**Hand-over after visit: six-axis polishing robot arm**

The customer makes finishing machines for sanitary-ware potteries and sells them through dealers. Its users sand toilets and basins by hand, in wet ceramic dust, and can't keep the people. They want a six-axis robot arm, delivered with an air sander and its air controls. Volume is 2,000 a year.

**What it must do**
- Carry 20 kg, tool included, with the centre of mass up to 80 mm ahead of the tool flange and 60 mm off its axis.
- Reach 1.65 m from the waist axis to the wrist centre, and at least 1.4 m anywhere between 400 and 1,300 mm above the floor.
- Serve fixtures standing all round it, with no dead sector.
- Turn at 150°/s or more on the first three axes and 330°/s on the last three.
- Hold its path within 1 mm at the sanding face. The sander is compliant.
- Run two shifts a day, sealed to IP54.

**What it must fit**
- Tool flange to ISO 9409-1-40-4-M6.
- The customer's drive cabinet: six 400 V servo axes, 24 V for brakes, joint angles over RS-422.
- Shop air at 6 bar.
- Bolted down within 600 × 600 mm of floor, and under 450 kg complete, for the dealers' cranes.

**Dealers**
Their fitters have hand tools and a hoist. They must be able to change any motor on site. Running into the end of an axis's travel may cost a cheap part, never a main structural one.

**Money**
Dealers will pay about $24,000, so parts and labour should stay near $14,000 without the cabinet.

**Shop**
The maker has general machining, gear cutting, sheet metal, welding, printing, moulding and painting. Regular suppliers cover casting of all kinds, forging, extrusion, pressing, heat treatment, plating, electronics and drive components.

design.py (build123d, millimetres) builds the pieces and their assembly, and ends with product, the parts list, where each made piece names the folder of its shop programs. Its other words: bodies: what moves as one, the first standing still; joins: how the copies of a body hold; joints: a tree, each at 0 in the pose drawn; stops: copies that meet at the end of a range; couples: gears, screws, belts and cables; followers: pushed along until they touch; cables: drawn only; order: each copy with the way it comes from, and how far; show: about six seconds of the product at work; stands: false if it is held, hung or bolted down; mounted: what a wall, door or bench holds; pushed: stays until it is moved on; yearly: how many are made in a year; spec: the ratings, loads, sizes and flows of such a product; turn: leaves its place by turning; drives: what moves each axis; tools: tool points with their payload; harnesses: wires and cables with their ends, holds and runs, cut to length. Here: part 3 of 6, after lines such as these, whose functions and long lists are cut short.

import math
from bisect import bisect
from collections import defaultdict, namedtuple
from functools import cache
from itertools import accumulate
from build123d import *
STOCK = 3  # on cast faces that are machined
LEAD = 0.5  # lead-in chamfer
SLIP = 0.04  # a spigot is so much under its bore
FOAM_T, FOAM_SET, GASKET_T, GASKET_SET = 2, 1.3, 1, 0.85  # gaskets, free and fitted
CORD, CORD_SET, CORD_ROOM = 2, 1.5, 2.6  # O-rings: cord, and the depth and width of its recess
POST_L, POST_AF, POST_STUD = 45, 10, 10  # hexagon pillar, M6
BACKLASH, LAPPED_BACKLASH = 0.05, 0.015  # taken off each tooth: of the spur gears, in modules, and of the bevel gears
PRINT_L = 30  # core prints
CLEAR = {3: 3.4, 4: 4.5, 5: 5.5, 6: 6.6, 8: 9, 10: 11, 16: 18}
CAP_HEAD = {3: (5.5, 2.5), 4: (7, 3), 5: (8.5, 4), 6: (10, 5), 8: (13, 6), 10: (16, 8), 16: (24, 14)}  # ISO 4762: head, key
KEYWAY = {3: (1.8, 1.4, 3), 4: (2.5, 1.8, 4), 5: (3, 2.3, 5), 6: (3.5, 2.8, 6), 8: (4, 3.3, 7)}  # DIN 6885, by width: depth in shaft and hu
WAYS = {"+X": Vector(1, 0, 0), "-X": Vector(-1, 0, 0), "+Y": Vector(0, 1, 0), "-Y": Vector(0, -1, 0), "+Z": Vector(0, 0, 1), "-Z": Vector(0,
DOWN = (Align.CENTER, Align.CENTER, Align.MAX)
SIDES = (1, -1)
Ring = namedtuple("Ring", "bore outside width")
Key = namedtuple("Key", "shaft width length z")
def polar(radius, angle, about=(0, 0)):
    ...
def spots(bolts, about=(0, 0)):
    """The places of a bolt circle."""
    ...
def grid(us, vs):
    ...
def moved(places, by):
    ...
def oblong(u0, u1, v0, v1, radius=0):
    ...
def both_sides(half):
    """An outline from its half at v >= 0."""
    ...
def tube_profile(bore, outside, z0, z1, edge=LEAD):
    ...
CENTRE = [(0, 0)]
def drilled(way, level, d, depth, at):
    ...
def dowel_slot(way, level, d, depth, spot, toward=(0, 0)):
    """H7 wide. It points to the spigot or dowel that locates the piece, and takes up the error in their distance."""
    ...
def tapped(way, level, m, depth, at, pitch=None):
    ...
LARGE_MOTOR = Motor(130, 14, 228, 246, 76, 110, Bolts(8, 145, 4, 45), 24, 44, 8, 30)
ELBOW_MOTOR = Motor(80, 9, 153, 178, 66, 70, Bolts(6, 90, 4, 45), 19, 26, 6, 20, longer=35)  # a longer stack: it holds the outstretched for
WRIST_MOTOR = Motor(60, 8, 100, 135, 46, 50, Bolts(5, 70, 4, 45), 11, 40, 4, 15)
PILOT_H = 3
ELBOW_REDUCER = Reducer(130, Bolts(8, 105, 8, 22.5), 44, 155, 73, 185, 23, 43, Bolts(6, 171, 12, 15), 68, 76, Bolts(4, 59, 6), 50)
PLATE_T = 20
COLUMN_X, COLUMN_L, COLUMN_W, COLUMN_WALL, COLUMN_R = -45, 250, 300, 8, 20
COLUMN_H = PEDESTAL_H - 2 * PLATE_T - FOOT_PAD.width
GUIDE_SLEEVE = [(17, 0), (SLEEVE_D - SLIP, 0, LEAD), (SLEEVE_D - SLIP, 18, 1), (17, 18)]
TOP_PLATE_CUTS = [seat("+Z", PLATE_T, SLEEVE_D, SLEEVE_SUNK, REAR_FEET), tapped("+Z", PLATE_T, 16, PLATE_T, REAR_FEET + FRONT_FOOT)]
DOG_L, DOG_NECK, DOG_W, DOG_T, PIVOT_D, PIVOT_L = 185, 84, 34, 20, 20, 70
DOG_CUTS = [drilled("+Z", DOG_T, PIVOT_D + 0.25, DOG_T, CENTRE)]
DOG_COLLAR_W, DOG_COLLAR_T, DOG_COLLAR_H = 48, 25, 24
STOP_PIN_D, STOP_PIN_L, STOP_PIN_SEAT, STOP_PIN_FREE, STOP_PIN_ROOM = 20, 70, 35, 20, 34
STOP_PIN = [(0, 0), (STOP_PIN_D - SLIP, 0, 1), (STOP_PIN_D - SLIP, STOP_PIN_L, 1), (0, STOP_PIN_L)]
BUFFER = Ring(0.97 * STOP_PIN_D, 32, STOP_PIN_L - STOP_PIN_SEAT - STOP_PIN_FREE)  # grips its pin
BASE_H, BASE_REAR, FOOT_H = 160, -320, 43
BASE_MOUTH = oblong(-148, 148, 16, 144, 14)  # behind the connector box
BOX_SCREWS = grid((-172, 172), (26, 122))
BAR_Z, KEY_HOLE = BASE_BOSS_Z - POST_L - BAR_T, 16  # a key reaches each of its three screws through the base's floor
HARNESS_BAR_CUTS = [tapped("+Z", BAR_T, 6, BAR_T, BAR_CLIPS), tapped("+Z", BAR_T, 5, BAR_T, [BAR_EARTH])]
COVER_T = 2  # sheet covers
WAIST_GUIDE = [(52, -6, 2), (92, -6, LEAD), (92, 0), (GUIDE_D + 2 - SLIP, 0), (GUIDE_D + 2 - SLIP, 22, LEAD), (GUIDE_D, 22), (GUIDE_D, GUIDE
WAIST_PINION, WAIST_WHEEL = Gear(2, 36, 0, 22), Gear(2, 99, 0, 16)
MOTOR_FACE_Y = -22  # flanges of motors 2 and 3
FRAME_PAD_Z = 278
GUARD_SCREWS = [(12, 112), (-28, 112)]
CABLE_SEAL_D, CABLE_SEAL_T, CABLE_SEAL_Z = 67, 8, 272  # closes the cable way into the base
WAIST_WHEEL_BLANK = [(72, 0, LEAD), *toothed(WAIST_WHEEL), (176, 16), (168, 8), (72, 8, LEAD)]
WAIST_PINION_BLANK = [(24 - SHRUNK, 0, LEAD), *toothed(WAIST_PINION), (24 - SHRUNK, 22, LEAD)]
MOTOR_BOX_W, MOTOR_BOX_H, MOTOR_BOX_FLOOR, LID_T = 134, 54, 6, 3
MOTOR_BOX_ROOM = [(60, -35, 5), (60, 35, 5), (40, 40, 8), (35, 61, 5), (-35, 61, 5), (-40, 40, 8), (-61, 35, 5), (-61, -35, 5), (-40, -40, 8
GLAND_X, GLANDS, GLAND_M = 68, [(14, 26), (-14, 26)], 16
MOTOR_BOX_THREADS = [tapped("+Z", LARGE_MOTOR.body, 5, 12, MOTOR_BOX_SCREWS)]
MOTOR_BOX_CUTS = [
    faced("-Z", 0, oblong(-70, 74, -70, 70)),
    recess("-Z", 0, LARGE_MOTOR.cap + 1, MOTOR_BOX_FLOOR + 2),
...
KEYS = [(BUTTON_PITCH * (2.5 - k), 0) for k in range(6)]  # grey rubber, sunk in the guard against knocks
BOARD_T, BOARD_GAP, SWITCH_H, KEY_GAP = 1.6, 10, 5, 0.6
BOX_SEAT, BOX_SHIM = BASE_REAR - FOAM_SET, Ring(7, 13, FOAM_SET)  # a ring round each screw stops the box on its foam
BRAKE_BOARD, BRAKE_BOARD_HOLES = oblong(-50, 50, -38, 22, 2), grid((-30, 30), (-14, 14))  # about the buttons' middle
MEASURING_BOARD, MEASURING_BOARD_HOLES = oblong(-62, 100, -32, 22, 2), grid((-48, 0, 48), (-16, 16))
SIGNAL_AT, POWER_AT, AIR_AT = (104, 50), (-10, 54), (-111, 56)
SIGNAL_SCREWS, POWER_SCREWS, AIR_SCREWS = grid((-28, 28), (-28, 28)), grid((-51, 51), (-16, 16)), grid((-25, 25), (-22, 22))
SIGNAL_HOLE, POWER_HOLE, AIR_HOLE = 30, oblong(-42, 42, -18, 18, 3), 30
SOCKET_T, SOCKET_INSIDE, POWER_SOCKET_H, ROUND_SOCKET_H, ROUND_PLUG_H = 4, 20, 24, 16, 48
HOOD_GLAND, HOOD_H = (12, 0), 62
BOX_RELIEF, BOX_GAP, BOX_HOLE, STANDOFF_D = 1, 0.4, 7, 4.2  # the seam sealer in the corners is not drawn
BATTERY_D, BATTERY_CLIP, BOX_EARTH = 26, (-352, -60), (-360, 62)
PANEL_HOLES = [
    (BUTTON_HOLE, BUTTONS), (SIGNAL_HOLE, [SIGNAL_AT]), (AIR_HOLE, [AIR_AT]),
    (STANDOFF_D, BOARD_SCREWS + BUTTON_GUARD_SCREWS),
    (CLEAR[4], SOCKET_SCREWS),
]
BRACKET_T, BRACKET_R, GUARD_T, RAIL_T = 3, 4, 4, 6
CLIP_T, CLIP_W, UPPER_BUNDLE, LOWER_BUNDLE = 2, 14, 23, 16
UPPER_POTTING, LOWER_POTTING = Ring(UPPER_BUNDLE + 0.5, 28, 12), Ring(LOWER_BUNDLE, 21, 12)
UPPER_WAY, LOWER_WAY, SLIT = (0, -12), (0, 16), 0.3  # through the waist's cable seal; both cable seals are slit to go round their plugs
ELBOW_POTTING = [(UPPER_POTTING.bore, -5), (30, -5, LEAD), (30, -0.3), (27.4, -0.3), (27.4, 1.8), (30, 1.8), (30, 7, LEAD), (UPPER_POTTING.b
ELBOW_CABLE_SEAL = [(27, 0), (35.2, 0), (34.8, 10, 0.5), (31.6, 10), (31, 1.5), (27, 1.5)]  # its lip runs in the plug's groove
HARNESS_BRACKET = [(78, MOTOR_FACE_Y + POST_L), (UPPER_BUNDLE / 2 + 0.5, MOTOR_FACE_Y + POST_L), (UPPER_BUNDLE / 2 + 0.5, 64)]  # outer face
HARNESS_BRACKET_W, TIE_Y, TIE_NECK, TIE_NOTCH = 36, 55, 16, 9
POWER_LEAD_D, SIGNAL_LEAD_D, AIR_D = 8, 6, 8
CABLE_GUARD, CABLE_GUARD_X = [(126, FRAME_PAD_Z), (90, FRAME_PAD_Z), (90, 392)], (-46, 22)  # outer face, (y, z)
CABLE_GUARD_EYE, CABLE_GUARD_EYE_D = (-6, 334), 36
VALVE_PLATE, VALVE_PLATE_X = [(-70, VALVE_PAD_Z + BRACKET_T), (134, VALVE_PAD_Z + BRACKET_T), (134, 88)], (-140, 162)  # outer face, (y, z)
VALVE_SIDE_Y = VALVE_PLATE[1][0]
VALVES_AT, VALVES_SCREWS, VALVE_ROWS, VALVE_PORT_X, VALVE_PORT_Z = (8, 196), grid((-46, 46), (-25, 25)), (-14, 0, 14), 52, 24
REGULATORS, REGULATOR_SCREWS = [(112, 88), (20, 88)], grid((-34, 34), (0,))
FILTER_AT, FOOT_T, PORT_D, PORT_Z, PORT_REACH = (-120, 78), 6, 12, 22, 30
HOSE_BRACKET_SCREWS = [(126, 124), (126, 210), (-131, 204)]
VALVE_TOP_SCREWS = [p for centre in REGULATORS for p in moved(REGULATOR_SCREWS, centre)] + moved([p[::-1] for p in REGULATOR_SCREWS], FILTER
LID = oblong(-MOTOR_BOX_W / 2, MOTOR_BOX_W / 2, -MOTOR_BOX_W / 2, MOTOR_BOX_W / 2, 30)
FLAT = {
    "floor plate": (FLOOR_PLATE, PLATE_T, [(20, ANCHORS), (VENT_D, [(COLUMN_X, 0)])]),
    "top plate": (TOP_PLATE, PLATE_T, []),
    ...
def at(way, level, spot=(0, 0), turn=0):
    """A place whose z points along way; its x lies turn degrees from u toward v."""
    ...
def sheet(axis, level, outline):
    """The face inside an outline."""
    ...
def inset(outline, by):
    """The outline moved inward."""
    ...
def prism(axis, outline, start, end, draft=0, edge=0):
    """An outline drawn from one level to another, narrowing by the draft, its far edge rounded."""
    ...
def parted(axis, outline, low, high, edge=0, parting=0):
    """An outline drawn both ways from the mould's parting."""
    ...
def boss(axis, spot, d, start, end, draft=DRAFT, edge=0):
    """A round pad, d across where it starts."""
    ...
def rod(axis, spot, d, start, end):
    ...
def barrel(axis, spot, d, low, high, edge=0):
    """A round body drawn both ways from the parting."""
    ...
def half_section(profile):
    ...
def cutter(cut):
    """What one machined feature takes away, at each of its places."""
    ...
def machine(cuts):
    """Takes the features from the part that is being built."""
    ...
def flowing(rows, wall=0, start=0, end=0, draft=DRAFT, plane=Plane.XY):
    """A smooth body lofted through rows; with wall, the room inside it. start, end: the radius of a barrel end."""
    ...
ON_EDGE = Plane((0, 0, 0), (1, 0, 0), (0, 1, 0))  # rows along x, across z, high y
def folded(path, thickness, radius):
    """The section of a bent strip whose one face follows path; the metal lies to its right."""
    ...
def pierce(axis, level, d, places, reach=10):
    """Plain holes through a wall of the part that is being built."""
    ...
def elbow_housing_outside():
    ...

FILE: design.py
@cache
def elbow_housing_core():
    with BuildPart() as core:
        add(prism("X", oblong(ELBOW_WALL - ELBOW_HALF, ELBOW_HALF - ELBOW_WALL, 56, ELBOW_TOP - 11, 31), ELBOW_REAR + 13, ELBOW_FRONT - 19))
        add(rod("Y", (0, 0), 206, -120, -58), mode=Mode.SUBTRACT)  # wall round the reducer
        add(rod("Y", (0, 0), RELIEF_D + 2 * ELBOW_WALL, -120, RELIEF_Y + ELBOW_WALL), mode=Mode.SUBTRACT)
        add(rod("Y", (0, 0), 172, -120, -41), mode=Mode.SUBTRACT)
        add(rod("Y", (0, 0), 122, -120, MOTOR_FACE_Y + STOCK), mode=Mode.SUBTRACT)
        add(prism("Y", [(-121, 100, 8), (-119, -66, 34), (1, -101, 110), (88, -101, 36), (88, 100, 8)], MOTOR_FACE_Y + STOCK, ELBOW_SIDE_Y - 13))
        add(prism("Y", ELBOW_MOUTH, 90, ELBOW_SIDE_Y + STOCK + PRINT_L))
        add(prism("X", FRONT_MOUTH, 60, ELBOW_FRONT + 5 + PRINT_L))
        add(prism("X", oblong(46, 109.5, 33, 99, 6), -40, 70))  # room of the roll motor
        add(prism("X", REAR_MOUTH, ELBOW_REAR - 5 - PRINT_L, -100))
        add(rod("Y", (0, 0), ELBOW_REDUCER.flange - 2, -ELBOW_HALF - PRINT_L, ELBOW_JOINT_Y - STOCK))
        add(rod("Y", (0, 0), ELBOW_REDUCER.body - 7, -100, -52))
        add(rod("Y", (0, 0), 100, -100, ELBOW_SEAL_Y - STOCK))
        add(rod("Y", (0, 0), ELBOW_SLEEVE_D - 4, -100, 0))
        add(rod("Y", ELBOW_MOTOR_AT, 54, -50, 0))  # room of the pinion
    return core.part


def make_elbow_housing():
    with BuildPart() as housing:
        add(elbow_housing_outside())
        add(elbow_housing_core(), mode=Mode.SUBTRACT)
        machine(ELBOW_CUTS)
    return housing.part


@cache
def gear_housing_outside():
    with BuildPart() as housing:
        add(prism("X", FRONT_OUTLINE, GEAR_PLATE_X - STOCK, GEAR_FLANGE_X, 2, 3))
        add(flowing(GEAR_HOUSING, draft=0))
        add(boss("X", ROLL_DRAIN, 23, GEAR_FLANGE_X - 1, ROLL_DRAIN_X + 2, 5))
    return housing.part


@cache
def gear_housing_core():
    with BuildPart() as core:
        add(rod("X", ROLL_AXIS, 138, GEAR_PLATE_X - STOCK - PRINT_L, JOURNAL_X - 4))
        add(rod("X", ROLL_SHAFT_AT, 106, GEAR_PLATE_X - STOCK - PRINT_L, GEAR_PLATE_X + 12))
        add(rod("X", ROLL_AXIS, 88, GEAR_PLATE_X, 200) + rod("X", ROLL_AXIS, 96, 200, COLLAR_X + STOCK + PRINT_L))
        with Locations(at("+X", 0, ROLL_AXIS)):
            add(Solid.revolve(half_section([(0, 172), (132, 172, 10), (128, 246, 12), (0, 246)]), 360, Axis.Z))
    return core.part


def make_gear_housing():
    with BuildPart() as housing:
        add(gear_housing_outside())
        add(gear_housing_core(), mode=Mode.SUBTRACT)
        machine(GEAR_HOUSING_CUTS)
    return housing.part


@cache
def forearm_outside():
    with BuildPart() as arm:
        add(flowing(FOREARM))
        add(parted("Z", oblong(FLARE_X - 2.8, FOREARM_END + 4.5, -90, 90), -70, 70), mode=Mode.INTERSECT)
        for d, x in ((86, JOURNAL_X - 4), (WEAR_SEAT + 8, COLLAR_X - 7)):
            add(rod("X", (0, 0), d, x - 1, FLARE_X) & parted("Z", oblong(x, FOREARM_END, -90, 90), -70, 70))
    return arm.part


@cache
def forearm_core():
    with BuildPart() as core:
        add(flowing([(306, -38, 38, -38, 38, 2, 0), *FOREARM[2:]], FOREARM_WALL))
        add(prism("X", oblong(-90, 90, -70, 70), CARRIER_X - 12, CARRIER_X + STOCK), mode=Mode.SUBTRACT)  # web of the tube's bearing
        for y, z in grid(SIDES, SIDES):  # metal round the wrist screws
            add(prism("X", oblong(y * 34, y * 90, z * 35, z * 70, 6), 560, FOREARM_END + 10), mode=Mode.SUBTRACT)
        for spot in WRIST_DOWELS:
            add(rod("X", spot, 18, CARRIER_X, FOREARM_END + 10), mode=Mode.SUBTRACT)
        extrude(core.faces().sort_by(Axis.X)[-1], PRINT_L)
        add(rod("X", (0, 0), CARRIER_D - 6, 600, 660))
        add(rod("X", (0, 0), 58, JOURNAL_X + 26, 320))
        add(rod("X", (0, 0), 42, JOURNAL_X - STOCK - PRINT_L, 200))
    return core.part


def forearm_turnings():
    around = [*FOREARM_JOURNAL, (FOREARM_JOURNAL[-1][0], JOURNAL_X - 10), (0, JOURNAL_X - 10), (0, FOREARM_JOURNAL[0][1])]
    return at("+X", 0) * Solid.revolve(half_section(around), 360, Axis.Z)


def make_forearm():
    with BuildPart() as arm:
        add(forearm_outside())
        add(forearm_core(), mode=Mode.SUBTRACT)
        add(forearm_turnings(), mode=Mode.SUBTRACT)
        machine(FOREARM_CUTS)
    return arm.part


@cache
def wrist_body_outside():
    with BuildPart() as wrist:
        add(barrel("Y", (0, 0), CHEEK_D, -CHEEK_Y - STOCK, CHEEK_Y + STOCK, 5))
        add(flowing(WRIST_BODY, plane=ON_EDGE))
        add(parted("Y", oblong(WRIST_REAR - 4.5, 100, -100, 100), -90, 90), mode=Mode.INTERSECT)
    return wrist.part


@cache
def wrist_body_core():
    """The fork's gap: the tilt housing's nose sweeps it from one buffer to the other."""
    limit = FORK_ANGLE
    root = polar(NOSE_CLEAR, limit + 90)
    with BuildPart() as core:
        add(prism("Y", both_sides([(105, 105, 0), (*polar(139, limit, root), 0), (-NOSE_CLEAR / math.sin(math.radians(limit)), 0, 4)]), -FORK_Y, FORK_Y))
        add(prism("Y", both_sides([(105, DRUM_CLEAR, 0), (-DRUM_CLEAR, DRUM_CLEAR, DRUM_CLEAR)]), -DRUM_ROOM_Y, DRUM_ROOM_Y))
        add(rod("Y", (0, 0), TILT_SEAL.outside - 8, -60, 60))
        add(parted("Y", WRIST_ROOM, -20, 20, 4) + rod("X", (0, 0), 18, WRIST_REAR - PRINT_L, -80))
        for side in SIDES:
            add(rod("Y", (0, 0), GUTTER.outside, side * (POCKET_Y - GUTTER.width), side * (CHEEK_Y + PRINT_L)) - rod("Y", (0, 0), GUTTER.bore, 0, side * (POCKET_Y + STOCK)))
    return core.part


def make_wrist_body():
    with BuildPart() as wrist:
        add(wrist_body_outside())
        add(wrist_body_core(), mode=Mode.SUBTRACT)
        machine(WRIST_CUTS)
        add([wall * tool for wall in FORK_WALLS for tool in cutter(BEND_BUFFER_THREADS)], mode=Mode.SUBTRACT, clean=False)
    return wrist.part


@cache
def tilt_housing_outside():
    with BuildPart() as housing:
        add(barrel("Y", (0, 0), TILT_DRUM_D, -TILT_Y - STOCK, TILT_Y + STOCK, 4))
        add(parted("Y", oblong(-9, TILT_NOSE_X + 14, -TILT_NOSE, TILT_NOSE, 9), -TILT_NOSE, TILT_NOSE, 7))
        add(parted("Y", oblong(-50, TILT_NOSE_X + STOCK, -50, 50), -50, 50), mode=Mode.INTERSECT)
    return housing.part


@cache
def tilt_housing_core():
    with BuildPart() as core:
        add(rod("X", (0, 0), TILT_BORE - 5, 0, TILT_NOSE_X + PRINT_L))
        add(rod("Y", (0, 0), TRUNNION_PILOT - 6, -TILT_Y - 20, TILT_Y + 20))
        add(rod("Y", (0, 0), 56, -29.5, 12))  # room of the mitre gear
    return core.part


def make_tilt_housing():
    with BuildPart() as housing:
        add(tilt_housing_outside())
        add(tilt_housing_core(), mode=Mode.SUBTRACT)
        machine(TILT_CUTS)
    return housing.part


@cache
def motor_box_outside():
    with BuildPart() as box:
        add(prism("Z", LID, MOTOR_BOX_H + 2, -2, 2))
        add(prism("Z", oblong(40, GLAND_X + 4, -32, 32, 5), MOTOR_BOX_H + 2, 8, 2))  # pad of the glands
    return box.part


@cache
def motor_box_core():
    with BuildPart() as core:
        add(prism("Z", MOTOR_BOX_ROOM, MOTOR_BOX_H + 2, MOTOR_BOX_FLOOR, 2))
        add(prism("Z", oblong(41, 70, -3.5, 3.5, 2.5), MOTOR_BOX_FLOOR - 1, 46, 2), mode=Mode.SUBTRACT)  # wall between power and signal
    return core.part


def make_motor_box():
    with BuildPart() as box:
        add(motor_box_outside())
        add(motor_box_core(), mode=Mode.SUBTRACT)
        machine(MOTOR_BOX_CUTS)
    return box.part


# ================================================================ moulded covers and dampers
def dome_foot(cover):
    return [edge for face in cover.faces() for wire in face.inner_wires() for edge in wire.edges()]


def elbow_cover_dome(wall):
    dome = Solid.make_loft([sheet("Y", ELBOW_SIDE_Y, inset(ELBOW_COVER_FOOT, wall * 1.1)).outer_wire(),
                            sheet("Y", ELBOW_COVER_Y - wall, inset(ELBOW_COVER_CROWN, wall * 0.8)).outer_wire()], True)
    return dome.fillet(7 - wall, dome.faces().sort_by(Axis.Y)[-1].edges())

def make_elbow_cover():
    with BuildPart() as cover:
        add(prism("Y", ELBOW_COVER, ELBOW_SIDE_Y, ELBOW_SIDE_Y + SHELL_WALL, 1))
        add(elbow_cover_dome(0))
        fillet(dome_foot(cover), SHELL_WALL / 2)
        add(elbow_cover_dome(SHELL_WALL), mode=Mode.SUBTRACT)
        add([boss("Y", spot, LAND_D, ELBOW_SIDE_Y, ELBOW_SIDE_Y - FOAM_SET, 3) for spot in ELBOW_COVER_SCREWS])
        pierce("Y", ELBOW_SIDE_Y, CLEAR[4], ELBOW_COVER_SCREWS, SHELL_WALL)
    return cover.part


def rear_cover_dome(wall):
    return prism("X", inset(REAR_COVER, 14 + wall), ELBOW_REAR, ELBOW_REAR - 18 + wall, 12, 9 - wall)


def make_rear_cover():
    with BuildPart() as cover:
        add(prism("X", REAR_COVER, ELBOW_REAR, ELBOW_REAR - SHELL_WALL, 1))
        add(rear_cover_dome(0))
        fillet(dome_foot(cover), SHELL_WALL / 2)
        add(rear_cover_dome(SHELL_WALL), mode=Mode.SUBTRACT)
        add([boss("X", spot, LAND_D, ELBOW_REAR, ELBOW_REAR + FOAM_SET, 3) for spot in REAR_SCREWS])
        pierce("X", ELBOW_REAR, CLEAR[4], REAR_SCREWS, SHELL_WALL)
    return cover.part


def make_keypad():
    """Seals the panel; each key gives with the sheet round it, and its stem presses a switch."""
    with BuildPart() as pad:
        add(prism("Z", BUTTON_GUARD, 0, GASKET_T))
        for spot in KEYS:
            add(boss("Z", spot, 8, GASKET_T, SOCKET_T, 3, 0.5))
            add(boss("Z", spot, 5, 0, SWITCH_H + KEY_GAP - BOX_T - BOARD_GAP, 3, 0.5))
        pierce("Z", 0, CLEAR[3], BUTTON_GUARD_HOLES)
    return pad.part


def make_damper():
    with BuildPart() as damper:
        add(prism("Z", moved(DAMPER, (0, -DAMPER_Z)), 0, DAMPER_T, 1))
        for x, _ in DAMPER_SCREWS:
            add(boss("Z", (x, 0), 14, DAMPER_T, DAMPER_SLEEVE.width, 1), mode=Mode.SUBTRACT)
            pierce("Z", 0, 0.97 * DAMPER_SLEEVE.outside, [(x, 0)])  # grips its sleeve
    return damper.part


def make_buffer():
    with BuildPart() as buffer:
        add(boss("Z", (0, 0), BUFFER.outside, 0, BUFFER.width, 0.5, 1))
        add(boss("Z", (0, 0), STOP_PIN_D + 3, 0, -STOP_PIN_FREE, 0.5))  # a thin neck stands on the floor of the pin's room
        Hole(BUFFER.bore / 2)
    return buffer.part


def make_bend_buffer():
    with BuildPart() as buffer:
        add(prism("Z", BEND_BUFFER_EAR, 0, BEND_BUFFER_EAR_T))
        add(prism("Z", BEND_BUFFER, 0, BEND_BUFFER_T))
        pierce("Z", 0, CLEAR[5], BEND_BUFFER_SCREWS)
    return buffer.part


def make_dog_collar():
    with BuildPart() as collar:
        add(prism("Z", oblong(-DOG_COLLAR_W / 2, DOG_COLLAR_W / 2, -DOG_COLLAR_T / 2, DOG_COLLAR_T / 2, 2), 0, DOG_COLLAR_H, 0.5))
        Box(0.97 * DOG_W, 0.97 * DOG_T, 2 * DOG_COLLAR_H, mode=Mode.SUBTRACT)  # grips the dog
    return collar.part


def make_waist_cable_seal():
    with BuildPart() as seal:
        add(boss("Z", (0, 0), CABLE_SEAL_D + 2.5, CABLE_SEAL_T, 0, 1, 2))  # the cored bore squeezes it shut on the plugs
        add(prism("Z", oblong(-17, 17, -29, 29, 16), CABLE_SEAL_T, UPPER_POTTING.width, 10))  # a collar sheds water
        for (x, y), plug in ((UPPER_WAY, UPPER_POTTING), (LOWER_WAY, LOWER_POTTING)):
            pierce("Z", CABLE_SEAL_T, plug.outside - 0.4, [(x, y)])
            add(prism("Z", oblong(x - SLIT / 2, x + SLIT / 2, y, math.copysign(CABLE_SEAL_D, y)), 0, 2 * CABLE_SEAL_T), mode=Mode.SUBTRACT)
    return seal.part


def make_elbow_cable_seal():
    with BuildPart() as seal:
        revolve(half_section(ELBOW_CABLE_SEAL), Axis.Z)
        Box(ELBOW_SLEEVE_D, SLIT, ELBOW_SLEEVE_D, align=(Align.MIN, Align.CENTER, Align.CENTER), mode=Mode.SUBTRACT)
    return seal.part


# ================================================================ turned pieces and gears
def tooth_angle(module, teeth, shift, play, radius):
    """Half a 20 degree involute tooth's width at that radius, in radians."""
    pressure = math.radians(20)
    there = math.acos(min(module * teeth / 2 * math.cos(pressure) / radius, 1))
    return (math.pi / 2 + 2 * shift * math.tan(pressure) - play / module) / teeth + math.tan(pressure) - pressure - math.tan(there) + there


def tooth_gap(flank, place):
    """The outline of one gap, from its flank (radius, half width as an angle)."""
    left, right = ([place(radius, side * angle) for radius, angle in flank] for side in SIDES)
    return Wire([Edge.make_spline(left), Edge.make_line(left[-1], right[-1]), Edge.make_spline(right[::-1]), Edge.make_line(right[0], left[0])])


def spur_gaps(gear):
    """A tooth stands on +x."""
    root = gear.module * (gear.teeth / 2 + gear.shift - 1.25)
    flank = [(r, math.pi / gear.teeth - tooth_angle(gear.module, gear.teeth, gear.shift, BACKLASH * gear.module, r)) for r in (root + 0.35 * gear.module * k for k in range(8))]
    gap = Solid.extrude(Face(tooth_gap(flank, lambda r, a: Vector(r * math.cos(a), r * math.sin(a), gear.z0))), (0, 0, gear.z1 - gear.z0))
    return [Rot(0, 0, 360 * (k + 0.5) / gear.teeth) * gap for k in range(gear.teeth)]


def key_in_shaft(key):
    """Where a parallel key lies, on the +x side of its shaft."""
    return at("+X", key.shaft / 2 - KEYWAY[key.width][0], (0, key.z), 90)


def make_key(key):
    with BuildPart() as bar:
        with BuildSketch():
            SlotOverall(key.length, key.width)
        extrude(amount=KEYWAY[key.width][2])
    return bar.part


def hub_keyway(bore, width):
    return prism("Z", oblong(0, bore / 2 + KEYWAY[width][1], -width / 2, width / 2), -200, 200)


def turned(profile, cuts=(), gear=None, keys=(), keyway=None):
    """A piece off the lathe, with its holes, teeth and keyways."""
    with BuildPart() as piece:
        revolve(half_section(profile), Axis.Z)
        machine(cuts)
        if gear:
            add(spur_gaps(gear), mode=Mode.SUBTRACT, clean=False)
        for key in keys:
            add(key_in_shaft(key) * make_key(key), mode=Mode.SUBTRACT, clean=False)
        if keyway:
            add(hub_keyway(*keyway), mode=Mode.SUBTRACT, clean=False)
    return piece.part


def make_guide_sleeve():
    return turned(GUIDE_SLEEVE)


def make_stop_pin():
    return turned(STOP_PIN)


def make_waist_cable_guide():
    return turned(WAIST_GUIDE, WAIST_GUIDE_CUTS)


def make_waist_wheel():
    return turned(WAIST_WHEEL_BLANK, WAIST_WHEEL_CUTS, WAIST_WHEEL)


def make_waist_pinion():
    return turned(WAIST_PINION_BLANK, gear=WAIST_PINION, keyway=(LARGE_MOTOR.shaft, LARGE_MOTOR.key))


def make_elbow_cable_sleeve():
    return turned(ELBOW_SLEEVE, ELBOW_SLEEVE_CUTS)


def make_elbow_wheel():
    return turned(ELBOW_WHEEL_BLANK, ELBOW_WHEEL_CUTS, ELBOW_WHEEL)


def make_elbow_pinion():
    return turned(ELBOW_PINION_BLANK, gear=ELBOW_PINION, keyway=(ELBOW_MOTOR.shaft, ELBOW_MOTOR.key))


def make_nose_ring():
    return turned(NOSE_RING, NOSE_RING_CUTS)


def make_bearing_spacer():
    return turned(BEARING_SPACER)


def make_wear_sleeve():
    return turned(WEAR_SLEEVE)


def make_eccentric_bush():
    return turned(ECCENTRIC_BLANK, ECCENTRIC_CUTS)


def make_roll_wheel():
    return turned(ROLL_WHEEL_BLANK, ROLL_WHEEL_CUTS, ROLL_WHEEL)


def make_roll_pinion_shaft():
    return turned(ROLL_SHAFT, gear=ROLL_SHAFT_PINION, keys=[ROLL_KEY])


def make_roll_first_wheel():
    return turned(ROLL_FIRST_BLANK, gear=ROLL_FIRST_WHEEL, keyway=ROLL_KEY[:2])


def make_roll_motor_pinion():
    return turned(ROLL_PINION_BLANK, ROLL_PINION_CUTS, ROLL_PINION)


def make_tube_bearing_carrier():
    return turned(TUBE_CARRIER, TUBE_CARRIER_CUTS)


def make_motor_pillar():
    return turned(MOTOR_PILLAR, MOTOR_PILLAR_CUTS)


def make_inner_spacer():
    return turned(INNER_SPACER)


def make_outer_spacer():
    return turned(OUTER_SPACER)


def make_side_wheel():
    return turned(SIDE_WHEEL_BLANK, gear=SIDE_WHEEL, keyway=SIDE_KEY[:2])


def make_rod_pinion():
    return turned(ROD_PINION_BLANK, gear=CENTRE_PINION, keyway=ROD_KEY[:2])


def make_tube_pinion():
    return turned(TUBE_PINION_BLANK, TUBE_PINION_CUTS, CENTRE_PINION)


def make_drive_tube():
    return turned(DRIVE_TUBE, TUBE_CUTS)


def make_drive_rod():
    return turned(DRIVE_ROD, [ROD_THREAD], keys=[ROD_KEY])


def make_cheek_cover():
    return turned(CHEEK_COVER, CHEEK_COVER_CUTS)


def make_bend_trunnion():
    return turned(BEND_TRUNNION, BEND_TRUNNION_CUTS)


def make_turn_trunnion():
    return turned(TURN_TRUNNION, TURN_TRUNNION_CUTS)


def make_cross_shaft():
    return turned(CROSS_SHAFT, CROSS_SHAFT_CUTS, keys=[MITRE_KEY])


def make_cross_spacer():
    return turned(CROSS_SPACER)


def make_flange_cap():
    return turned(FLANGE_CAP, FLANGE_CAP_CUTS)


def make_tool_flange():
    return turned(TOOL_FLANGE, TOOL_FLANGE_CUTS, keys=[MITRE_KEY])


def make_tool_adapter():
    return turned(TOOL_ADAPTER, TOOL_ADAPTER_CUTS)


# ================================================================ plates and sheet
def plate(outline, thickness, holes=(), cuts=()):
    """A flat piece: an outline or a diameter, with (diameter, places) of its holes."""
    with BuildPart() as piece:
        with BuildSketch():
            if isinstance(outline, list):
                add(sheet("Z", 0, outline))
            else:
                Circle(outline / 2)
            for d, places in holes:
                with Locations(*places):
                    Circle(d / 2, mode=Mode.SUBTRACT)
        extrude(amount=thickness, dir=(0, 0, 1))
        machine(cuts)
    return piece.part


def make_floor_plate():
    return plate(*FLAT["floor plate"])


def make_column():
    with BuildPart() as column:
        with BuildSketch():
            RectangleRounded(COLUMN_L, COLUMN_W, COLUMN_R)
            RectangleRounded(COLUMN_L - 2 * COLUMN_WALL, COLUMN_W - 2 * COLUMN_WALL, COLUMN_R - COLUMN_WALL, mode=Mode.SUBTRACT)
        extrude(amount=COLUMN_H)
    return column.part


def make_top_plate():
    return plate(*FLAT["top plate"], TOP_PLATE_CUTS)


def make_gusset():
    return plate(*FLAT["gusset"])


def make_stop_dog():
    return plate(*FLAT["stop dog"], DOG_CUTS)


def make_bottom_plate():
    return plate(*FLAT["bottom plate"])


def make_button_guard():
    return plate(*FLAT["button guard"])


def make_motor_box_lid():
    return plate(*FLAT["motor box lid"])


def gasket(outline, thickness, holes, opening):
    with BuildPart() as ring:
        add(plate(outline, thickness, holes))
        add(prism("Z", opening, 0, thickness), mode=Mode.SUBTRACT)
    return ring.part


def make_lid_gasket():
    return gasket(*FLAT["lid gasket"], MOTOR_BOX_ROOM)


def make_hatch_gasket():
    return plate(*FLAT["hatch gasket"])


def make_motor_gasket():
    return plate(*FLAT["motor gasket"])


def make_box_gasket():
    return gasket(*FLAT["box gasket"], BASE_MOUTH)


def make_elbow_gasket():
    return gasket(ELBOW_COVER, FOAM_T, [(LAND_D + 0.3, ELBOW_COVER_SCREWS)], inset(ELBOW_COVER_FOOT, SHELL_WALL))


def make_rear_gasket():
    return gasket(REAR_COVER, FOAM_T, [(LAND_D + 0.3, REAR_SCREWS)], inset(REAR_COVER, 17))


def make_harness_bar():
    return plate(*FLAT["harness bar"], HARNESS_BAR_CUTS)


def make_hand_hole_cover():
    return plate(*FLAT["hand hole cover"])


def make_nut_plate():
    return plate(*FLAT["nut plate"], NUT_PLATE_CUTS)


def make_gear_shim():
    return plate(*FLAT["gear shim"])


def make_tilt_shim():
    return plate(*FLAT["tilt shim"])


def make_cap_shim():
    return plate(*FLAT["cap shim"])


def make_hub_cover():
    return plate(*FLAT["hub cover"])


def make_arm_cover():
    return plate(*FLAT["arm cover"])


def make_bearing_retainer():
    return plate(*FLAT["bearing retainer"])


def make_hose_bracket():
    return plate(*FLAT["hose bracket"])


def make_motor_plate():
    with BuildPart() as piece:
        add(plate(*FLAT["motor plate"]))
        with BuildSketch():  # each motor slides along its belt
            for centre, angle in zip((BEND_MOTOR_AT, TURN_MOTOR_AT), BELT_ANGLES):
                with Locations(centre):
                    SlotCenterToCenter(BELT_SLIDE, WRIST_MOTOR.pilot + 0.6, rotation=angle)
                with Locations(*spots(WRIST_MOTOR.bolts, centre)):
                    SlotCenterToCenter(BELT_SLIDE, CLEAR[5], rotation=angle)
        extrude(amount=MOTOR_PLATE_T, mode=Mode.SUBTRACT)
    return piece.part


def make_gear_plate():
    with BuildPart() as piece:
        add(prism("X", FRONT_OUTLINE, ELBOW_FRONT, GEAR_PLATE_X))
        machine(GEAR_PLATE_CUTS)
    return piece.part


def make_connector_box():
    edge, lip = BOX_T + BOX_R + BOX_RELIEF, BOX_SEAT - BOX_T
    across = [(lip, -BOX_FLANGE), (lip, -BOX_HALF), (BOX_X, -BOX_HALF), (BOX_X, BOX_HALF), (lip, BOX_HALF), (lip, BOX_FLANGE)]
    upright = [(BOX_SEAT, BOX_Z0), (BOX_X, BOX_Z0), (BOX_X, BOX_Z1), (BOX_SEAT, BOX_Z1)]
    with BuildPart() as box:
        add(prism("Y", folded(upright, BOX_T, BOX_R), -BOX_HALF, BOX_HALF))
        add(prism("X", oblong(-BOX_HALF, BOX_HALF, BOX_Z0 + edge, BOX_Z1 - edge), BOX_X, lip), mode=Mode.SUBTRACT)
        add(prism("Z", folded(across, BOX_T, BOX_R), BOX_Z0 + BOX_T + BOX_GAP, BOX_Z1 - BOX_T - BOX_GAP))
        for y, z in grid((-BOX_HALF, BOX_HALF), (BOX_Z0, BOX_Z1)):  # corner reliefs
            with Locations((BOX_X, y, z)):
                Box(2 * edge, 2 * edge, 2 * edge, mode=Mode.SUBTRACT)
        for d, places in PANEL_HOLES:
            pierce("X", BOX_X, d, places)
        add(prism("X", moved(POWER_HOLE, POWER_AT), BOX_X - 1, BOX_X + 5), mode=Mode.SUBTRACT)
        pierce("X", BASE_REAR, BOX_HOLE, BOX_SCREWS)
        pierce("Z", BOX_Z0, CLEAR[5], [BATTERY_CLIP, BOX_EARTH])
    return box.part


def make_cable_guard():
    with BuildPart() as guard:
        add(prism("X", folded(CABLE_GUARD, GUARD_T, BRACKET_R), *CABLE_GUARD_X))
        pierce("Z", FRAME_PAD_Z, CLEAR[6], GUARD_SCREWS)
        pierce("Y", CABLE_GUARD[1][0], CABLE_GUARD_EYE_D, [CABLE_GUARD_EYE])
    return guard.part


def make_harness_bracket():
    with BuildPart() as bracket:
        add(prism("Z", folded(HARNESS_BRACKET, GUARD_T, BRACKET_R), -HARNESS_BRACKET_W / 2, HARNESS_BRACKET_W / 2))
        pierce("Y", HARNESS_BRACKET[0][1], CLEAR[6], ELBOW_POSTS)
        with Locations(*[(HARNESS_BRACKET[1][0], TIE_Y, side * (TIE_NECK + HARNESS_BRACKET_W) / 2) for side in SIDES]):
            Box(4 * GUARD_T, TIE_NOTCH, HARNESS_BRACKET_W, mode=Mode.SUBTRACT)
    return bracket.part


def make_valve_plate():
    with BuildPart() as piece:
        add(prism("X", folded(VALVE_PLATE, BRACKET_T, BRACKET_R), *VALVE_PLATE_X))
        pierce("Z", VALVE_PAD_Z, CLEAR[6], VALVE_SCREWS)
        pierce("Z", VALVE_PAD_Z, CLEAR[4], VALVE_TOP_SCREWS)
        pierce("Y", VALVE_SIDE_Y, CLEAR[4], moved(VALVES_SCREWS, VALVES_AT) + HOSE_BRACKET_SCREWS)
        pierce("Y", VALVE_SIDE_Y, OUTLET_ROOM, OUTLETS)
    return piece.part


def make_measuring_board():
    return plate(MEASURING_BOARD, BOARD_T, [(3.2, MEASURING_BOARD_HOLES)])


def make_brake_release_board():
    return plate(BRAKE_BOARD, BOARD_T, [(3.2, BRAKE_BOARD_HOLES)])


# ================================================================ bought: motors; the flange lies on z = 0, the shaft points down
def motor_sockets(motor):
    """The mouths of the power and the resolver socket; both look along +x."""
    if motor is LARGE_MOTOR:
        return [(-16, y, motor.body + z) for y, z in GLANDS]
    return [(motor.side / 2, y, motor.length - 14) for y in (9, -11)]

def make_motor_case(motor):
    half, notch = motor.side / 2, motor.bolts.circle / 8 ** 0.5 - CAP_HEAD[motor.bolts.m][0] / 2 - 1
    with BuildPart() as case:
        with BuildSketch():
            RectangleRounded(motor.side, motor.side, 0.12 * motor.side)
        extrude(amount=motor.body)
        with BuildSketch(Plane.XY.offset(motor.flange)):  # room for the screws and their key
            with Locations(*grid((-notch - half, notch + half), (-notch - half, notch + half))):
                RectangleRounded(motor.side, motor.side, motor.bolts.m * 0.8)
        extrude(amount=motor.body, mode=Mode.SUBTRACT)
        add(boss("Z", (0, 0), motor.cap, motor.body, motor.length, 0, 2))
        Cylinder((motor.pilot - SLIP) / 2, PILOT_H, align=DOWN)
        for (x, y, z), mouth in zip(motor_sockets(motor), (9.3, 7.2)):
            add(prism("X", oblong(y - mouth - 1.3, y + mouth + 1.3, z - 8.5, z + 7), x - 13, x))
            add(prism("X", oblong(y - mouth, y + mouth, z - 5.1, z + 5.1), x - 9.5, x), mode=Mode.SUBTRACT)
        if motor is LARGE_MOTOR:
            with PolarLocations(half, 4):  # cooling grooves
                with Locations((0, -29, 102), (0, 29, 102)):
                    Box(8, 10, 124, mode=Mode.SUBTRACT)
            machine(MOTOR_BOX_THREADS)
        pierce("Z", 0, CLEAR[motor.bolts.m], spots(motor.bolts), motor.flange)
        add(rod("Z", (0, 0), 0.84 * motor.side, motor.flange + 2, motor.body - 18), mode=Mode.SUBTRACT)
        add(rod("Z", (0, 0), 0.66 * motor.cap, motor.body - 8, motor.length - 4), mode=Mode.SUBTRACT)
        add(rod("Z", (0, 0), motor.journal + 0.06, -PILOT_H, motor.body), mode=Mode.SUBTRACT)
    return case.part


def motor_level(motor, share):
    """So far along the frame's usual body; a longer stack moves all behind it back."""
    return share * (motor.body - motor.longer) + motor.longer


def make_motor_stator(motor):
    return turned(tube_profile(0.5 * motor.side + 1, 0.84 * motor.side, motor.flange + 2, motor_level(motor, 0.62), 2))


def make_motor_brake(motor):
    return turned(tube_profile(motor.journal + 5, 0.84 * motor.side, motor_level(motor, 0.66), motor.body - 18))


def make_motor_resolver(motor):
    return turned(tube_profile(motor.journal + 1, 0.66 * motor.cap, motor.body - 8, motor.body + 10))


def make_motor_rotor(motor, hollow=False):
    front, rear, magnets, stack_end = motor.flange + 2.1, motor.body - 18.1, 0.5 * motor.side, motor_level(motor, 0.58)
    end = [(0, 9), (10, 9), (10, -13, LEAD), (motor.journal, -13, LEAD)] if hollow else [(0, -motor.reach), (motor.shaft, -motor.reach, LEAD), (motor.shaft, -PILOT_H), (motor.journal, -PILOT_H)]
    with BuildPart() as rotor:
        revolve(half_section([*end, (motor.journal, front), (motor.journal + 4, front), (motor.journal + 4, front + 6), (magnets, front + 6), (magnets, stack_end),
                              (motor.journal + 4, stack_end), (motor.journal + 4, rear), (motor.journal, rear), (motor.journal, motor.body + 10), (0, motor.body + 10)]), Axis.Z)
        if hollow:
            pierce("X", 0, SPRING_PIN_D, [(0, ELBOW_FRONT - CROSS_PIN_X)])
        else:
            key = Key(motor.shaft, motor.key, motor.reach - 14, -motor.reach / 2 - 5)
            add(key_in_shaft(key) * make_key(key))
    return rotor.part


# ================================================================ bought: cycloidal reducers; the carrier's face lies on z = 0
def main_bearing_z(reducer):
    return 15, reducer.length - 15


def make_reducer_case(reducer):
    r, (low, high) = reducer, main_bearing_z(reducer)
    profile = [(r.carrier + 14, 5), (r.body, 5, LEAD), (r.body, r.flange_z0), (r.flange, r.flange_z0, LEAD), (r.flange, r.flange_z1, LEAD), (r.body - SLIP, r.flange_z1),
               (r.body - SLIP, r.length, 1), (r.carrier + 14, r.length), (r.carrier + 14, high), (r.carrier + 5, high), (r.carrier + 5, low + 12), (r.carrier + 14, low + 12)]
    return turned(profile, [drilled("+Z", r.flange_z1, CLEAR[r.case_bolts.m], r.flange_z1 - r.flange_z0, spots(r.case_bolts))])


def carrier_threads(reducer):
    return [tapped("-Z", 0, reducer.carrier_bolts.m, 20, spots(reducer.carrier_bolts))]


def input_d(reducer):
    return reducer.bore + 10 if reducer.bore else reducer.hub - 6


def make_reducer_carrier(reducer):
    r, (low, high), shaft = reducer, main_bearing_z(reducer), input_d(reducer) + 0.06
    profile = [(r.bore, 0), (r.carrier - SLIP, 0, LEAD), (r.carrier - SLIP, low + 12.05), (r.carrier + 4, low + 12.05), (r.carrier + 4, high - 0.05), (r.carrier - SLIP, high - 0.05),
               (r.carrier - SLIP, r.length - 8), (shaft, r.length - 8), (shaft, 46), (shaft + 6, 46), (shaft + 6, 40), (r.bore, 40)]
    return turned(profile, carrier_threads(r))


def hub_threads(reducer):
    return [tapped("+Z", reducer.hub_z, reducer.hub_bolts.m, 10, spots(reducer.hub_bolts))] if reducer.bore else []


def make_reducer_input(reducer):
    r, shaft = reducer, input_d(reducer)
    lower = [(r.bore, 40.05), (shaft + 6, 40.05), (shaft + 6, 45.95), (shaft, 45.95), (shaft, r.length - 7.5), (r.hub, r.length - 7.5), (r.hub, r.hub_z)]
    if r.bore:
        return turned([*lower, (r.spigot - SLIP, r.hub_z), (r.spigot - SLIP, r.hub_z + 4, LEAD), (r.bore, r.hub_z + 4)], hub_threads(r))
    with BuildPart() as sleeve:  # keyed on the motor's shaft
        add(turned([*lower, (LARGE_MOTOR.shaft, r.hub_z, LEAD), (LARGE_MOTOR.shaft, 55), (0, 55)]))
        add(Pos(0, 0, 255) * hub_keyway(LARGE_MOTOR.shaft, LARGE_MOTOR.key), mode=Mode.SUBTRACT)
    return sleeve.part


def make_reducer_bearing(reducer):
    return turned(tube_profile(reducer.carrier + 0.02, reducer.carrier + 14, 0, 12))


def make_reducer_seal(reducer):
    return make_lip_seal(Ring(reducer.carrier - SLIP, reducer.carrier + 14, 8))


# ================================================================ bought: bearings, seals, gears, belts
def make_inner_ring(size):
    ring = BEARINGS[size]
    return turned(tube_profile(ring.bore, ring.bore + 0.32 * (ring.outside - ring.bore), 0, ring.width, 0.15))


def make_outer_ring(size):
    """With its balls and shields."""
    ring = BEARINGS[size]
    race, lip = (ring.bore + share * (ring.outside - ring.bore) + 0.06 for share in (0.32, 0.7))
    return turned([(race, 0.3), (lip, 0.3), (lip, 0), (ring.outside, 0, 0.3), (ring.outside, ring.width, 0.3), (lip, ring.width), (lip, ring.width - 0.3), (race, ring.width - 0.3)])


def make_lip_seal(ring):
    """The air side lies on z = 0."""
    section = [(0.15, 0), (0.95, 0), (1, 0.08), (1, 0.92), (0.95, 1), (0.75, 1), (0.75, 0.3), (0.35, 0.3), (0.4, 0.9), (0.15, 0.9), (0, 0.72), (0, 0.64), (0.15, 0.3)]
    return turned([(ring.bore + share * (ring.outside - ring.bore), along * ring.width) for share, along in section])


def bevel_gear(bevel, back, cuts=(), **keyed):
    """A straight bevel gear whose cone has its tip at the origin; back: its profile from the teeth's heel round to their toe."""
    cone = math.atan2(bevel.teeth, bevel.mate)
    sin, cos, m = math.sin(cone), math.cos(cone), bevel.module
    heel, pitch = m * bevel.teeth / 2 / sin, m * bevel.teeth / 2 / cos
    toe = 1 - bevel.face / heel

    def on_cone(share, height):
        return 2 * share * (heel * sin + height * cos), share * (heel * cos - height * sin)

    def flank_point(share, radius, angle):
        d, z = on_cone(1, radius - pitch)
        p = Vector(*polar(d / 2, math.degrees(angle / cos)), z)
        return p * (share * heel / p.dot(Vector(sin, 0, cos)))

    flank = [(r, math.pi * cos / bevel.teeth - tooth_angle(m, bevel.teeth / cos, 0, LAPPED_BACKLASH, r)) for r in (pitch + m * (0.35 * k - 1.2) for k in range(8))]
    gap = Solid.make_loft([tooth_gap(flank, lambda r, a: flank_point(share, r, a)) for share in (toe - 0.02, 1.02)], True)
    with BuildPart() as gear:
        add(turned([on_cone(toe, -1.6 * m), on_cone(toe, 0.85 * m), on_cone(1, 0.85 * m), on_cone(1, -1.6 * m), *back], cuts, **keyed))
        add([Rot(0, 0, 360 * (k + 0.75) / bevel.teeth) * gap for k in range(bevel.teeth)], mode=Mode.SUBTRACT, clean=False)
    return gear.part


def make_bevel_pinion():
    return bevel_gear(BEVEL_PINION, PINION_SHAFT, [SIDE_THREAD], keys=[SIDE_KEY])


def make_ring_gear():
    z0, z1 = RING_SEAT_Y + SHIM_T - SIDE_Y, RING_SCREW_Y - SIDE_Y
    holes = [drilled("+Z", z1, CLEAR[5], RING_WEB, spots(RING_BOLTS)), *(dowel_slot("+Z", z1, RING_DOWELS.m, RING_WEB, spot) for spot in spots(RING_DOWELS))]
    return bevel_gear(RING_GEAR, [(108, z1), (RING_BORE, z1), (RING_BORE, z0, LEAD), (82, z0)], holes)


def make_mitre_gear():
    return bevel_gear(MITRE_GEAR, [(40, 28), (26, 28), (26, MITRE_Z1, 0.3), (MITRE_BORE, MITRE_Z1, 0.3), (MITRE_BORE, MITRE_Z0), (26, MITRE_Z0)], keyway=MITRE_KEY[:2])


def pitch_radius(teeth):
    return teeth * BELT_PITCH / (2 * math.pi)


def pulley(teeth, bore):
    """The belt runs on z = 0; the hub lies above."""
    tip = pitch_radius(teeth) - BELT_LAND
    with BuildPart() as wheel:
        with BuildSketch():
            Circle(tip)
            with PolarLocations(tip - 0.6, teeth):
                Circle(1.55, mode=Mode.SUBTRACT)
        extrude(amount=PULLEY_W / 2 - 1.5, both=True)
        add(rod("Z", (0, 0), PULLEY_HUBS[teeth], PULLEY_W / 2 - 1.5, PULLEY_W / 2 + PULLEY_HUB))
        Hole(bore / 2)
    return wheel.part


def make_motor_pulley():
    with BuildPart() as wheel:
        add(pulley(SMALL_PULLEY, WRIST_MOTOR.shaft))
        for side in SIDES:
            add(rod("Z", (0, 0), 32.5, side * (PULLEY_W / 2 - 1.5), side * PULLEY_W / 2))
        Hole(WRIST_MOTOR.shaft / 2)
        add(hub_keyway(WRIST_MOTOR.shaft, WRIST_MOTOR.key), mode=Mode.SUBTRACT)
        add(rod("X", (0, SET_SCREW_Z), 4, 0, 30), mode=Mode.SUBTRACT)
    return wheel.part


def make_clamp_pulley(bore, cuts=()):
    """Without flanges, so that a belt slides on from behind."""
    foot = PULLEY_W / 2 - 1.5
    with BuildPart() as wheel:
        add(pulley(LARGE_PULLEY, bore))
        add(prism("Z", oblong(0, 20, -CLAMP_SLIT / 2, CLAMP_SLIT / 2), foot, 20), mode=Mode.SUBTRACT)
        add(prism("Z", oblong(-5, 20, 0, 20), foot, foot + 0.6), mode=Mode.SUBTRACT)  # frees the jaw from the wheel
        add(prism("Z", oblong(7.5, 20, CLAMP_SEAT, 20), foot, 20), mode=Mode.SUBTRACT)
        machine([CLAMP_THREAD, drilled("+Y", CLAMP_SEAT, CLEAR[5], CLAMP_SEAT, [CLAMP_SCREW]), *cuts])
    return wheel.part


def make_belt():
    """The large pulley turns about the origin, the small one on +x."""
    large, small = pitch_radius(LARGE_PULLEY), pitch_radius(SMALL_PULLEY)
    normal = math.degrees(math.acos((large - small) / BELT_CENTRES))
    run = math.sqrt(BELT_CENTRES ** 2 - (large - small) ** 2)
    with BuildPart() as belt:
        with BuildSketch():
            for height, mode in ((BELT_BACK, Mode.ADD), (-BELT_LAND, Mode.SUBTRACT)):
                a, b = polar(large + height, normal), polar(small + height, normal, (BELT_CENTRES, 0))
                with BuildLine():
                    Line(a, b)
                    ThreePointArc(b, (BELT_CENTRES + small + height, 0), (b[0], -b[1]))
                    Line((b[0], -b[1]), (a[0], -a[1]))
                    ThreePointArc((a[0], -a[1]), (-large - height, 0), a)
                make_face(mode=mode)
            teeth = [polar(s, normal - 90, polar(large - BELT_LAND - 0.5, normal)) for s in range(16, int(run) - 7, BELT_PITCH)]
            with Locations(*[(x, side * y) for x, y in teeth for side in SIDES]):  # teeth of the free runs only
                Circle(1.45)
        extrude(amount=BELT_W / 2, both=True)
    return belt.part


# ================================================================ bought: fasteners and fittings
def hexagon(across, z0, z1):
    return prism("Z", [(*polar(across / 3 ** 0.5, 60 * k), 0) for k in range(6)], z0, z1)


def make_cap_screw(m, length):
    head, key = CAP_HEAD[m]
    with BuildPart() as screw:
        revolve(half_section([(0, -length), (m, -length, min(0.12 * m, 0.6)), (m, 0), (head, 0), (head, m, 0.09 * m), (0, m)]), Axis.Z)
        add(hexagon(key, 0.45 * m, m), mode=Mode.SUBTRACT)
    return screw.part


def make_button_screw(m, length):
    with BuildPart() as screw:
        revolve(half_section([(0, -length), (m, -length, 0.12 * m), (m, 0), (1.9 * m, 0), (1.9 * m, 0.09 * m), (1.6 * m, 0.3 * m), (0.8 * m, 0.55 * m), (0, 0.55 * m)]), Axis.Z)
        add(hexagon(0.6 * m, 0.22 * m, m), mode=Mode.SUBTRACT)
    return screw.part


def make_set_screw(m, length):
    with BuildPart() as screw:
        revolve(half_section([(0, -length), (m, -length, LEAD), (m, 0, 0.3), (0, 0)]), Axis.Z)
        add(hexagon(m / 2, -0.6 * m, 0), mode=Mode.SUBTRACT)
    return screw.part


def make_floor_anchor():
    """Only what stands above the floor"""
    with BuildPart() as anchor:
        revolve(half_section([(0, -PLATE_T), (16, -PLATE_T), (16, 0), (30, 0), (30, 3), (16, 3), (16, 22, 1), (0, 22)]), Axis.Z)
        add(hexagon(24, 3, 16))
    return anchor.part


def make_lock_nut(m):
    across, flats, height = {4: (7, 3.2, 5), 5: (8, 4.7, 6.2)}[m]
    with BuildPart() as nut:
        add(hexagon(across, 0, flats))
        add(boss("Z", (0, 0), across - 0.4, flats, height, 16))
        Hole(m / 2)
    return nut.part


def make_sleeve(ring):
    return turned(tube_profile(ring.bore, ring.outside, 0, ring.width, 0.2))


def make_elbow_potting():
    return turned(ELBOW_POTTING)


def make_spring_pin():
    with BuildPart() as pin:
        with Locations((0, 0, -SPRING_PIN_L / 2)):
            Cylinder(SPRING_PIN_D / 2, SPRING_PIN_L)
            chamfer(pin.edges().filter_by(GeomType.CIRCLE), SPRING_PIN_CHAMFER, 0.5 * SPRING_PIN_WALL)
            Cylinder(SPRING_PIN_D / 2 - SPRING_PIN_WALL, SPRING_PIN_L, mode=Mode.SUBTRACT)
        with Locations((0, -SPRING_PIN_D / 2, -SPRING_PIN_L / 2)):
            Box(SPRING_PIN_SLOT, SPRING_PIN_D, SPRING_PIN_L, mode=Mode.SUBTRACT)
    return pin.part


def make_o_ring(bore):
    with BuildPart() as ring:
        Torus((bore + CORD) / 2, CORD / 2)
    return ring.part


def make_washer(bore, outside, thickness):
    return plate(outside, thickness, [(bore, CENTRE)])


def make_dowel(length, d=6):
    return turned([(0, 0), (d, 0, d / 10), (d, length, d / 10), (0, length)])


def make_pull_dowel():
    with BuildPart() as dowel:
        add(make_dowel(PIVOT_L, PIVOT_D))
        machine([tapped("+Z", PIVOT_L, 10, 18, CENTRE)])
    return dowel.part


def make_post(length):
    with BuildPart() as post:
        add(hexagon(POST_AF, 0, length))
        Cylinder(3, POST_STUD, align=DOWN)
        add(rod("Z", (0, 0), 6, length - 13, length), mode=Mode.SUBTRACT)
    return post.part


def make_standoff():
    return turned([(3, 0), (STANDOFF_D, 0), (STANDOFF_D, BOX_T + BOARD_GAP), (3, BOX_T + BOARD_GAP)])


def clip_eye(d):
    return Vector(d / 2 + 11, 0, d / 2 + CLIP_T)


def make_clip(d):
    """Its screw goes through the origin; the bundle runs along y."""
    eye = clip_eye(d)
    with BuildPart() as clip:
        add(prism("Z", oblong(-7, eye.X + 1, -CLIP_W / 2, CLIP_W / 2), 0, CLIP_T))
        add(rod("Y", (eye.X, eye.Z), d + 2 * CLIP_T - 0.2, -CLIP_W / 2, CLIP_W / 2))
        pierce("Y", 0, d, [(eye.X, eye.Z)])
        pierce("Z", 0, 6.4, CENTRE)
    return clip.part


def make_screw_plug(size):
    with BuildPart() as plug:
        revolve(half_section([(0, -size.length), (size.m, -size.length, LEAD), (size.m, 0), (size.head, 0), (size.head, size.height, LEAD), (0, size.height)]), Axis.Z)
        add(hexagon(size.key, -size.height, size.height), mode=Mode.SUBTRACT)
    return plug.part


def make_blanking_plug():
    return turned([(0, -10), (AIR_D, -10, LEAD), (AIR_D, 0), (10, 0), (10, 6, 1), (0, 6)])


def make_hole_plug():
    return turned([(0, -8), (KEY_HOLE + 0.1, -8, 1), (KEY_HOLE + 0.1, 0), (KEY_HOLE + 4, 0), (KEY_HOLE + 4, 1.5, LEAD), (0, 1.5)])


def make_gland(bore):
    with BuildPart() as gland:
        revolve(half_section([(11, -8), (GLAND_M, -8, LEAD), (GLAND_M, 6), (18, 6), (18, 20, 2.5), (bore, 20), (bore, 8), (11, 6)]), Axis.Z)
        for z0, z1 in ((0, 3.5), (7, 15)):
            add(hexagon(19, z0, z1) - rod("Z", (0, 0), 14, z0, z1))
    return gland.part


def make_grommet():
    d = GROMMET_HOLE
    return turned([(d - 8, -2.5, 1.5), (d + 6, -2.5, 1), (d + 6, 0), (d, 0), (d, COVER_T), (d + 6, COVER_T), (d + 6, COVER_T + 2.5, 1), (d - 8, COVER_T + 2.5, 1.5)])


def make_battery():
    return turned([(0, -25), (BATTERY_D, -25, 1), (BATTERY_D, 25, 1), (0, 25)])


# sockets stand on the panel's outer face, z = 0, and look up
def make_power_socket():
    with BuildPart() as socket:
        add(plate(oblong(-57, 57, -23, 23, 4), SOCKET_T, [(CLEAR[4], POWER_SCREWS)]))
        add(prism("Z", oblong(-46, 46, -22, 22, 5), SOCKET_T, POWER_SOCKET_H))
        add(prism("Z", inset(POWER_HOLE, 0.5), -SOCKET_INSIDE, 0))
        add(prism("Z", oblong(-38, 38, -15, 15, 3), POWER_SOCKET_H - 12, POWER_SOCKET_H), mode=Mode.SUBTRACT)
        add(prism("Z", oblong(-30, 30, -27, 27, 3), 8, 14))  # locking lever
    return socket.part


def make_power_plug():
    with BuildPart() as hood:
        add(prism("Z", oblong(-38, 38, -15, 15, 3), -10, 0))
        add(prism("Z", oblong(-46, 46, -22, 22, 8), 0, 46, 3, 5))
        add(rod("Z", HOOD_GLAND, 31, 40, HOOD_H))
        add(Pos(*HOOD_GLAND) * hexagon(32, 46, 54))
    return hood.part


def make_signal_socket():
    with BuildPart() as socket:
        add(plate(oblong(-34, 34, -34, 34, 5), SOCKET_T, [(CLEAR[4], SIGNAL_SCREWS)]))
        add(rod("Z", (0, 0), SIGNAL_HOLE - 1, -SOCKET_INSIDE, ROUND_SOCKET_H))
        add(rod("Z", (0, 0), 20, SOCKET_T, ROUND_SOCKET_H), mode=Mode.SUBTRACT)
    return socket.part


def make_signal_plug():
    return turned([(0, -10), (20, -10, LEAD), (20, 0), (31, 0, 1), (31, 18, 1), (26, 18), (26, 36), (22, 40), (22, ROUND_PLUG_H, 1), (0, ROUND_PLUG_H)])


def make_air_socket():
    with BuildPart() as socket:
        add(plate(oblong(-32, 32, -30, 30, 5), SOCKET_T, [(CLEAR[4], AIR_SCREWS)]))
        add(rod("Z", (0, 0), AIR_HOLE - 1, -SOCKET_INSIDE, ROUND_SOCKET_H))
        add(rod("Z", (0, 0), 14, SOCKET_T, ROUND_SOCKET_H), mode=Mode.SUBTRACT)
        Hole(3)
    return socket.part


def make_air_plug():
    return turned([(6, -10), (14, -10, LEAD), (14, 0), (27, 0, 1), (27, 26, 2), (18, 34), (18, ROUND_PLUG_H, 1), (6, ROUND_PLUG_H)])


def make_valve_terminal():
    with BuildPart() as valves:
        add(plate(oblong(-52, 52, -32, 32, 3), FOOT_T, [(CLEAR[4], VALVES_SCREWS)]))
        for y in VALVE_ROWS:
            add(prism("Z", oblong(-38, 38, y - 6.5, y + 6.5, 2), FOOT_T, 34))
            add(rod("X", (y, VALVE_PORT_Z), 11, -VALVE_PORT_X if y else 0, VALVE_PORT_X))  # two valves, and the sensor's socket between them
    return valves.part


def make_regulator():
    with BuildPart() as regulator:
        add(plate(oblong(-40, 40, -20, 20, 3), FOOT_T, [(CLEAR[4], REGULATOR_SCREWS)]))
        add(prism("Z", oblong(-24, 24, -20, 20, 5), FOOT_T, 34, 0, 3))
        add(boss("Z", (0, 0), 28, 34, 50, 3, 2))  # the knob locks when it is pushed down
        add(rod("X", (0, PORT_Z), PORT_D, -PORT_REACH, PORT_REACH))  # the supply passes through
        add(rod("Y", (0, PORT_Z), PORT_D, 10, PORT_REACH))
        pierce("X", PORT_REACH, AIR_D, [(0, PORT_Z)])
    return regulator.part


def make_air_filter():
    with BuildPart() as unit:
        add(plate(oblong(-40, 40, -18, 18, 3), FOOT_T, [(CLEAR[4], REGULATOR_SCREWS)]))
        add(boss("Z", (0, 0), 36, FOOT_T, 50, 0, 6))
        add(rod("X", (0, PORT_Z), PORT_D, 10, PORT_REACH))
        add(rod("Y", (0, PORT_Z), PORT_D, -10, -PORT_REACH))
    return unit.part


def make_sander():
    with BuildPart() as sander:
        add(turned(SANDER, SANDER_THREADS))
        for x in SANDER_PORTS:
            add(rod("Y", (x, SANDER_PORT_Z), PORT_D, -40, -SANDER_PORT_X))
        for z in (SANDER_PORT_Z, MOTOR_PORT_Z):
            add(rod("X", (0, z), PORT_D, -40, -SANDER_PORT_X))
    return sander.part


def make_sanding_pad():
    return turned(SANDING_PAD)


# ================================================================ where each copy sits, on which body, and when it goes in
PLACES, BODIES, JOINS, HERE = defaultdict(list), defaultdict(list, base=[]), [], Location()


def where(frame, *local):
    return list((frame * Pos(*local)).position)


def heading(frame, way):
    return list((frame * Pos(WAYS.get(way, way))).position - frame.position)


def each(way, level, places, turn=0):
    return [at(way, level, spot, turn) for spot in places]


def meshed(place, gear, mate_place, mate):
    """The place, turned about its axis until the gear's teeth fall into its mate's gaps."""
    def bearing(a, b):
        p = (a.inverse() * b * Pos(0, 0, 1)).position
        return math.degrees(math.atan2(p.Y, p.X))

    along = round(place.z_axis.direction.dot(mate_place.z_axis.direction))
    return place * Rot(0, 0, bearing(place, mate_place) + (180 * abs(along) + (along or 1) * bearing(mate_place, place) * mate.teeth) / gear.teeth)
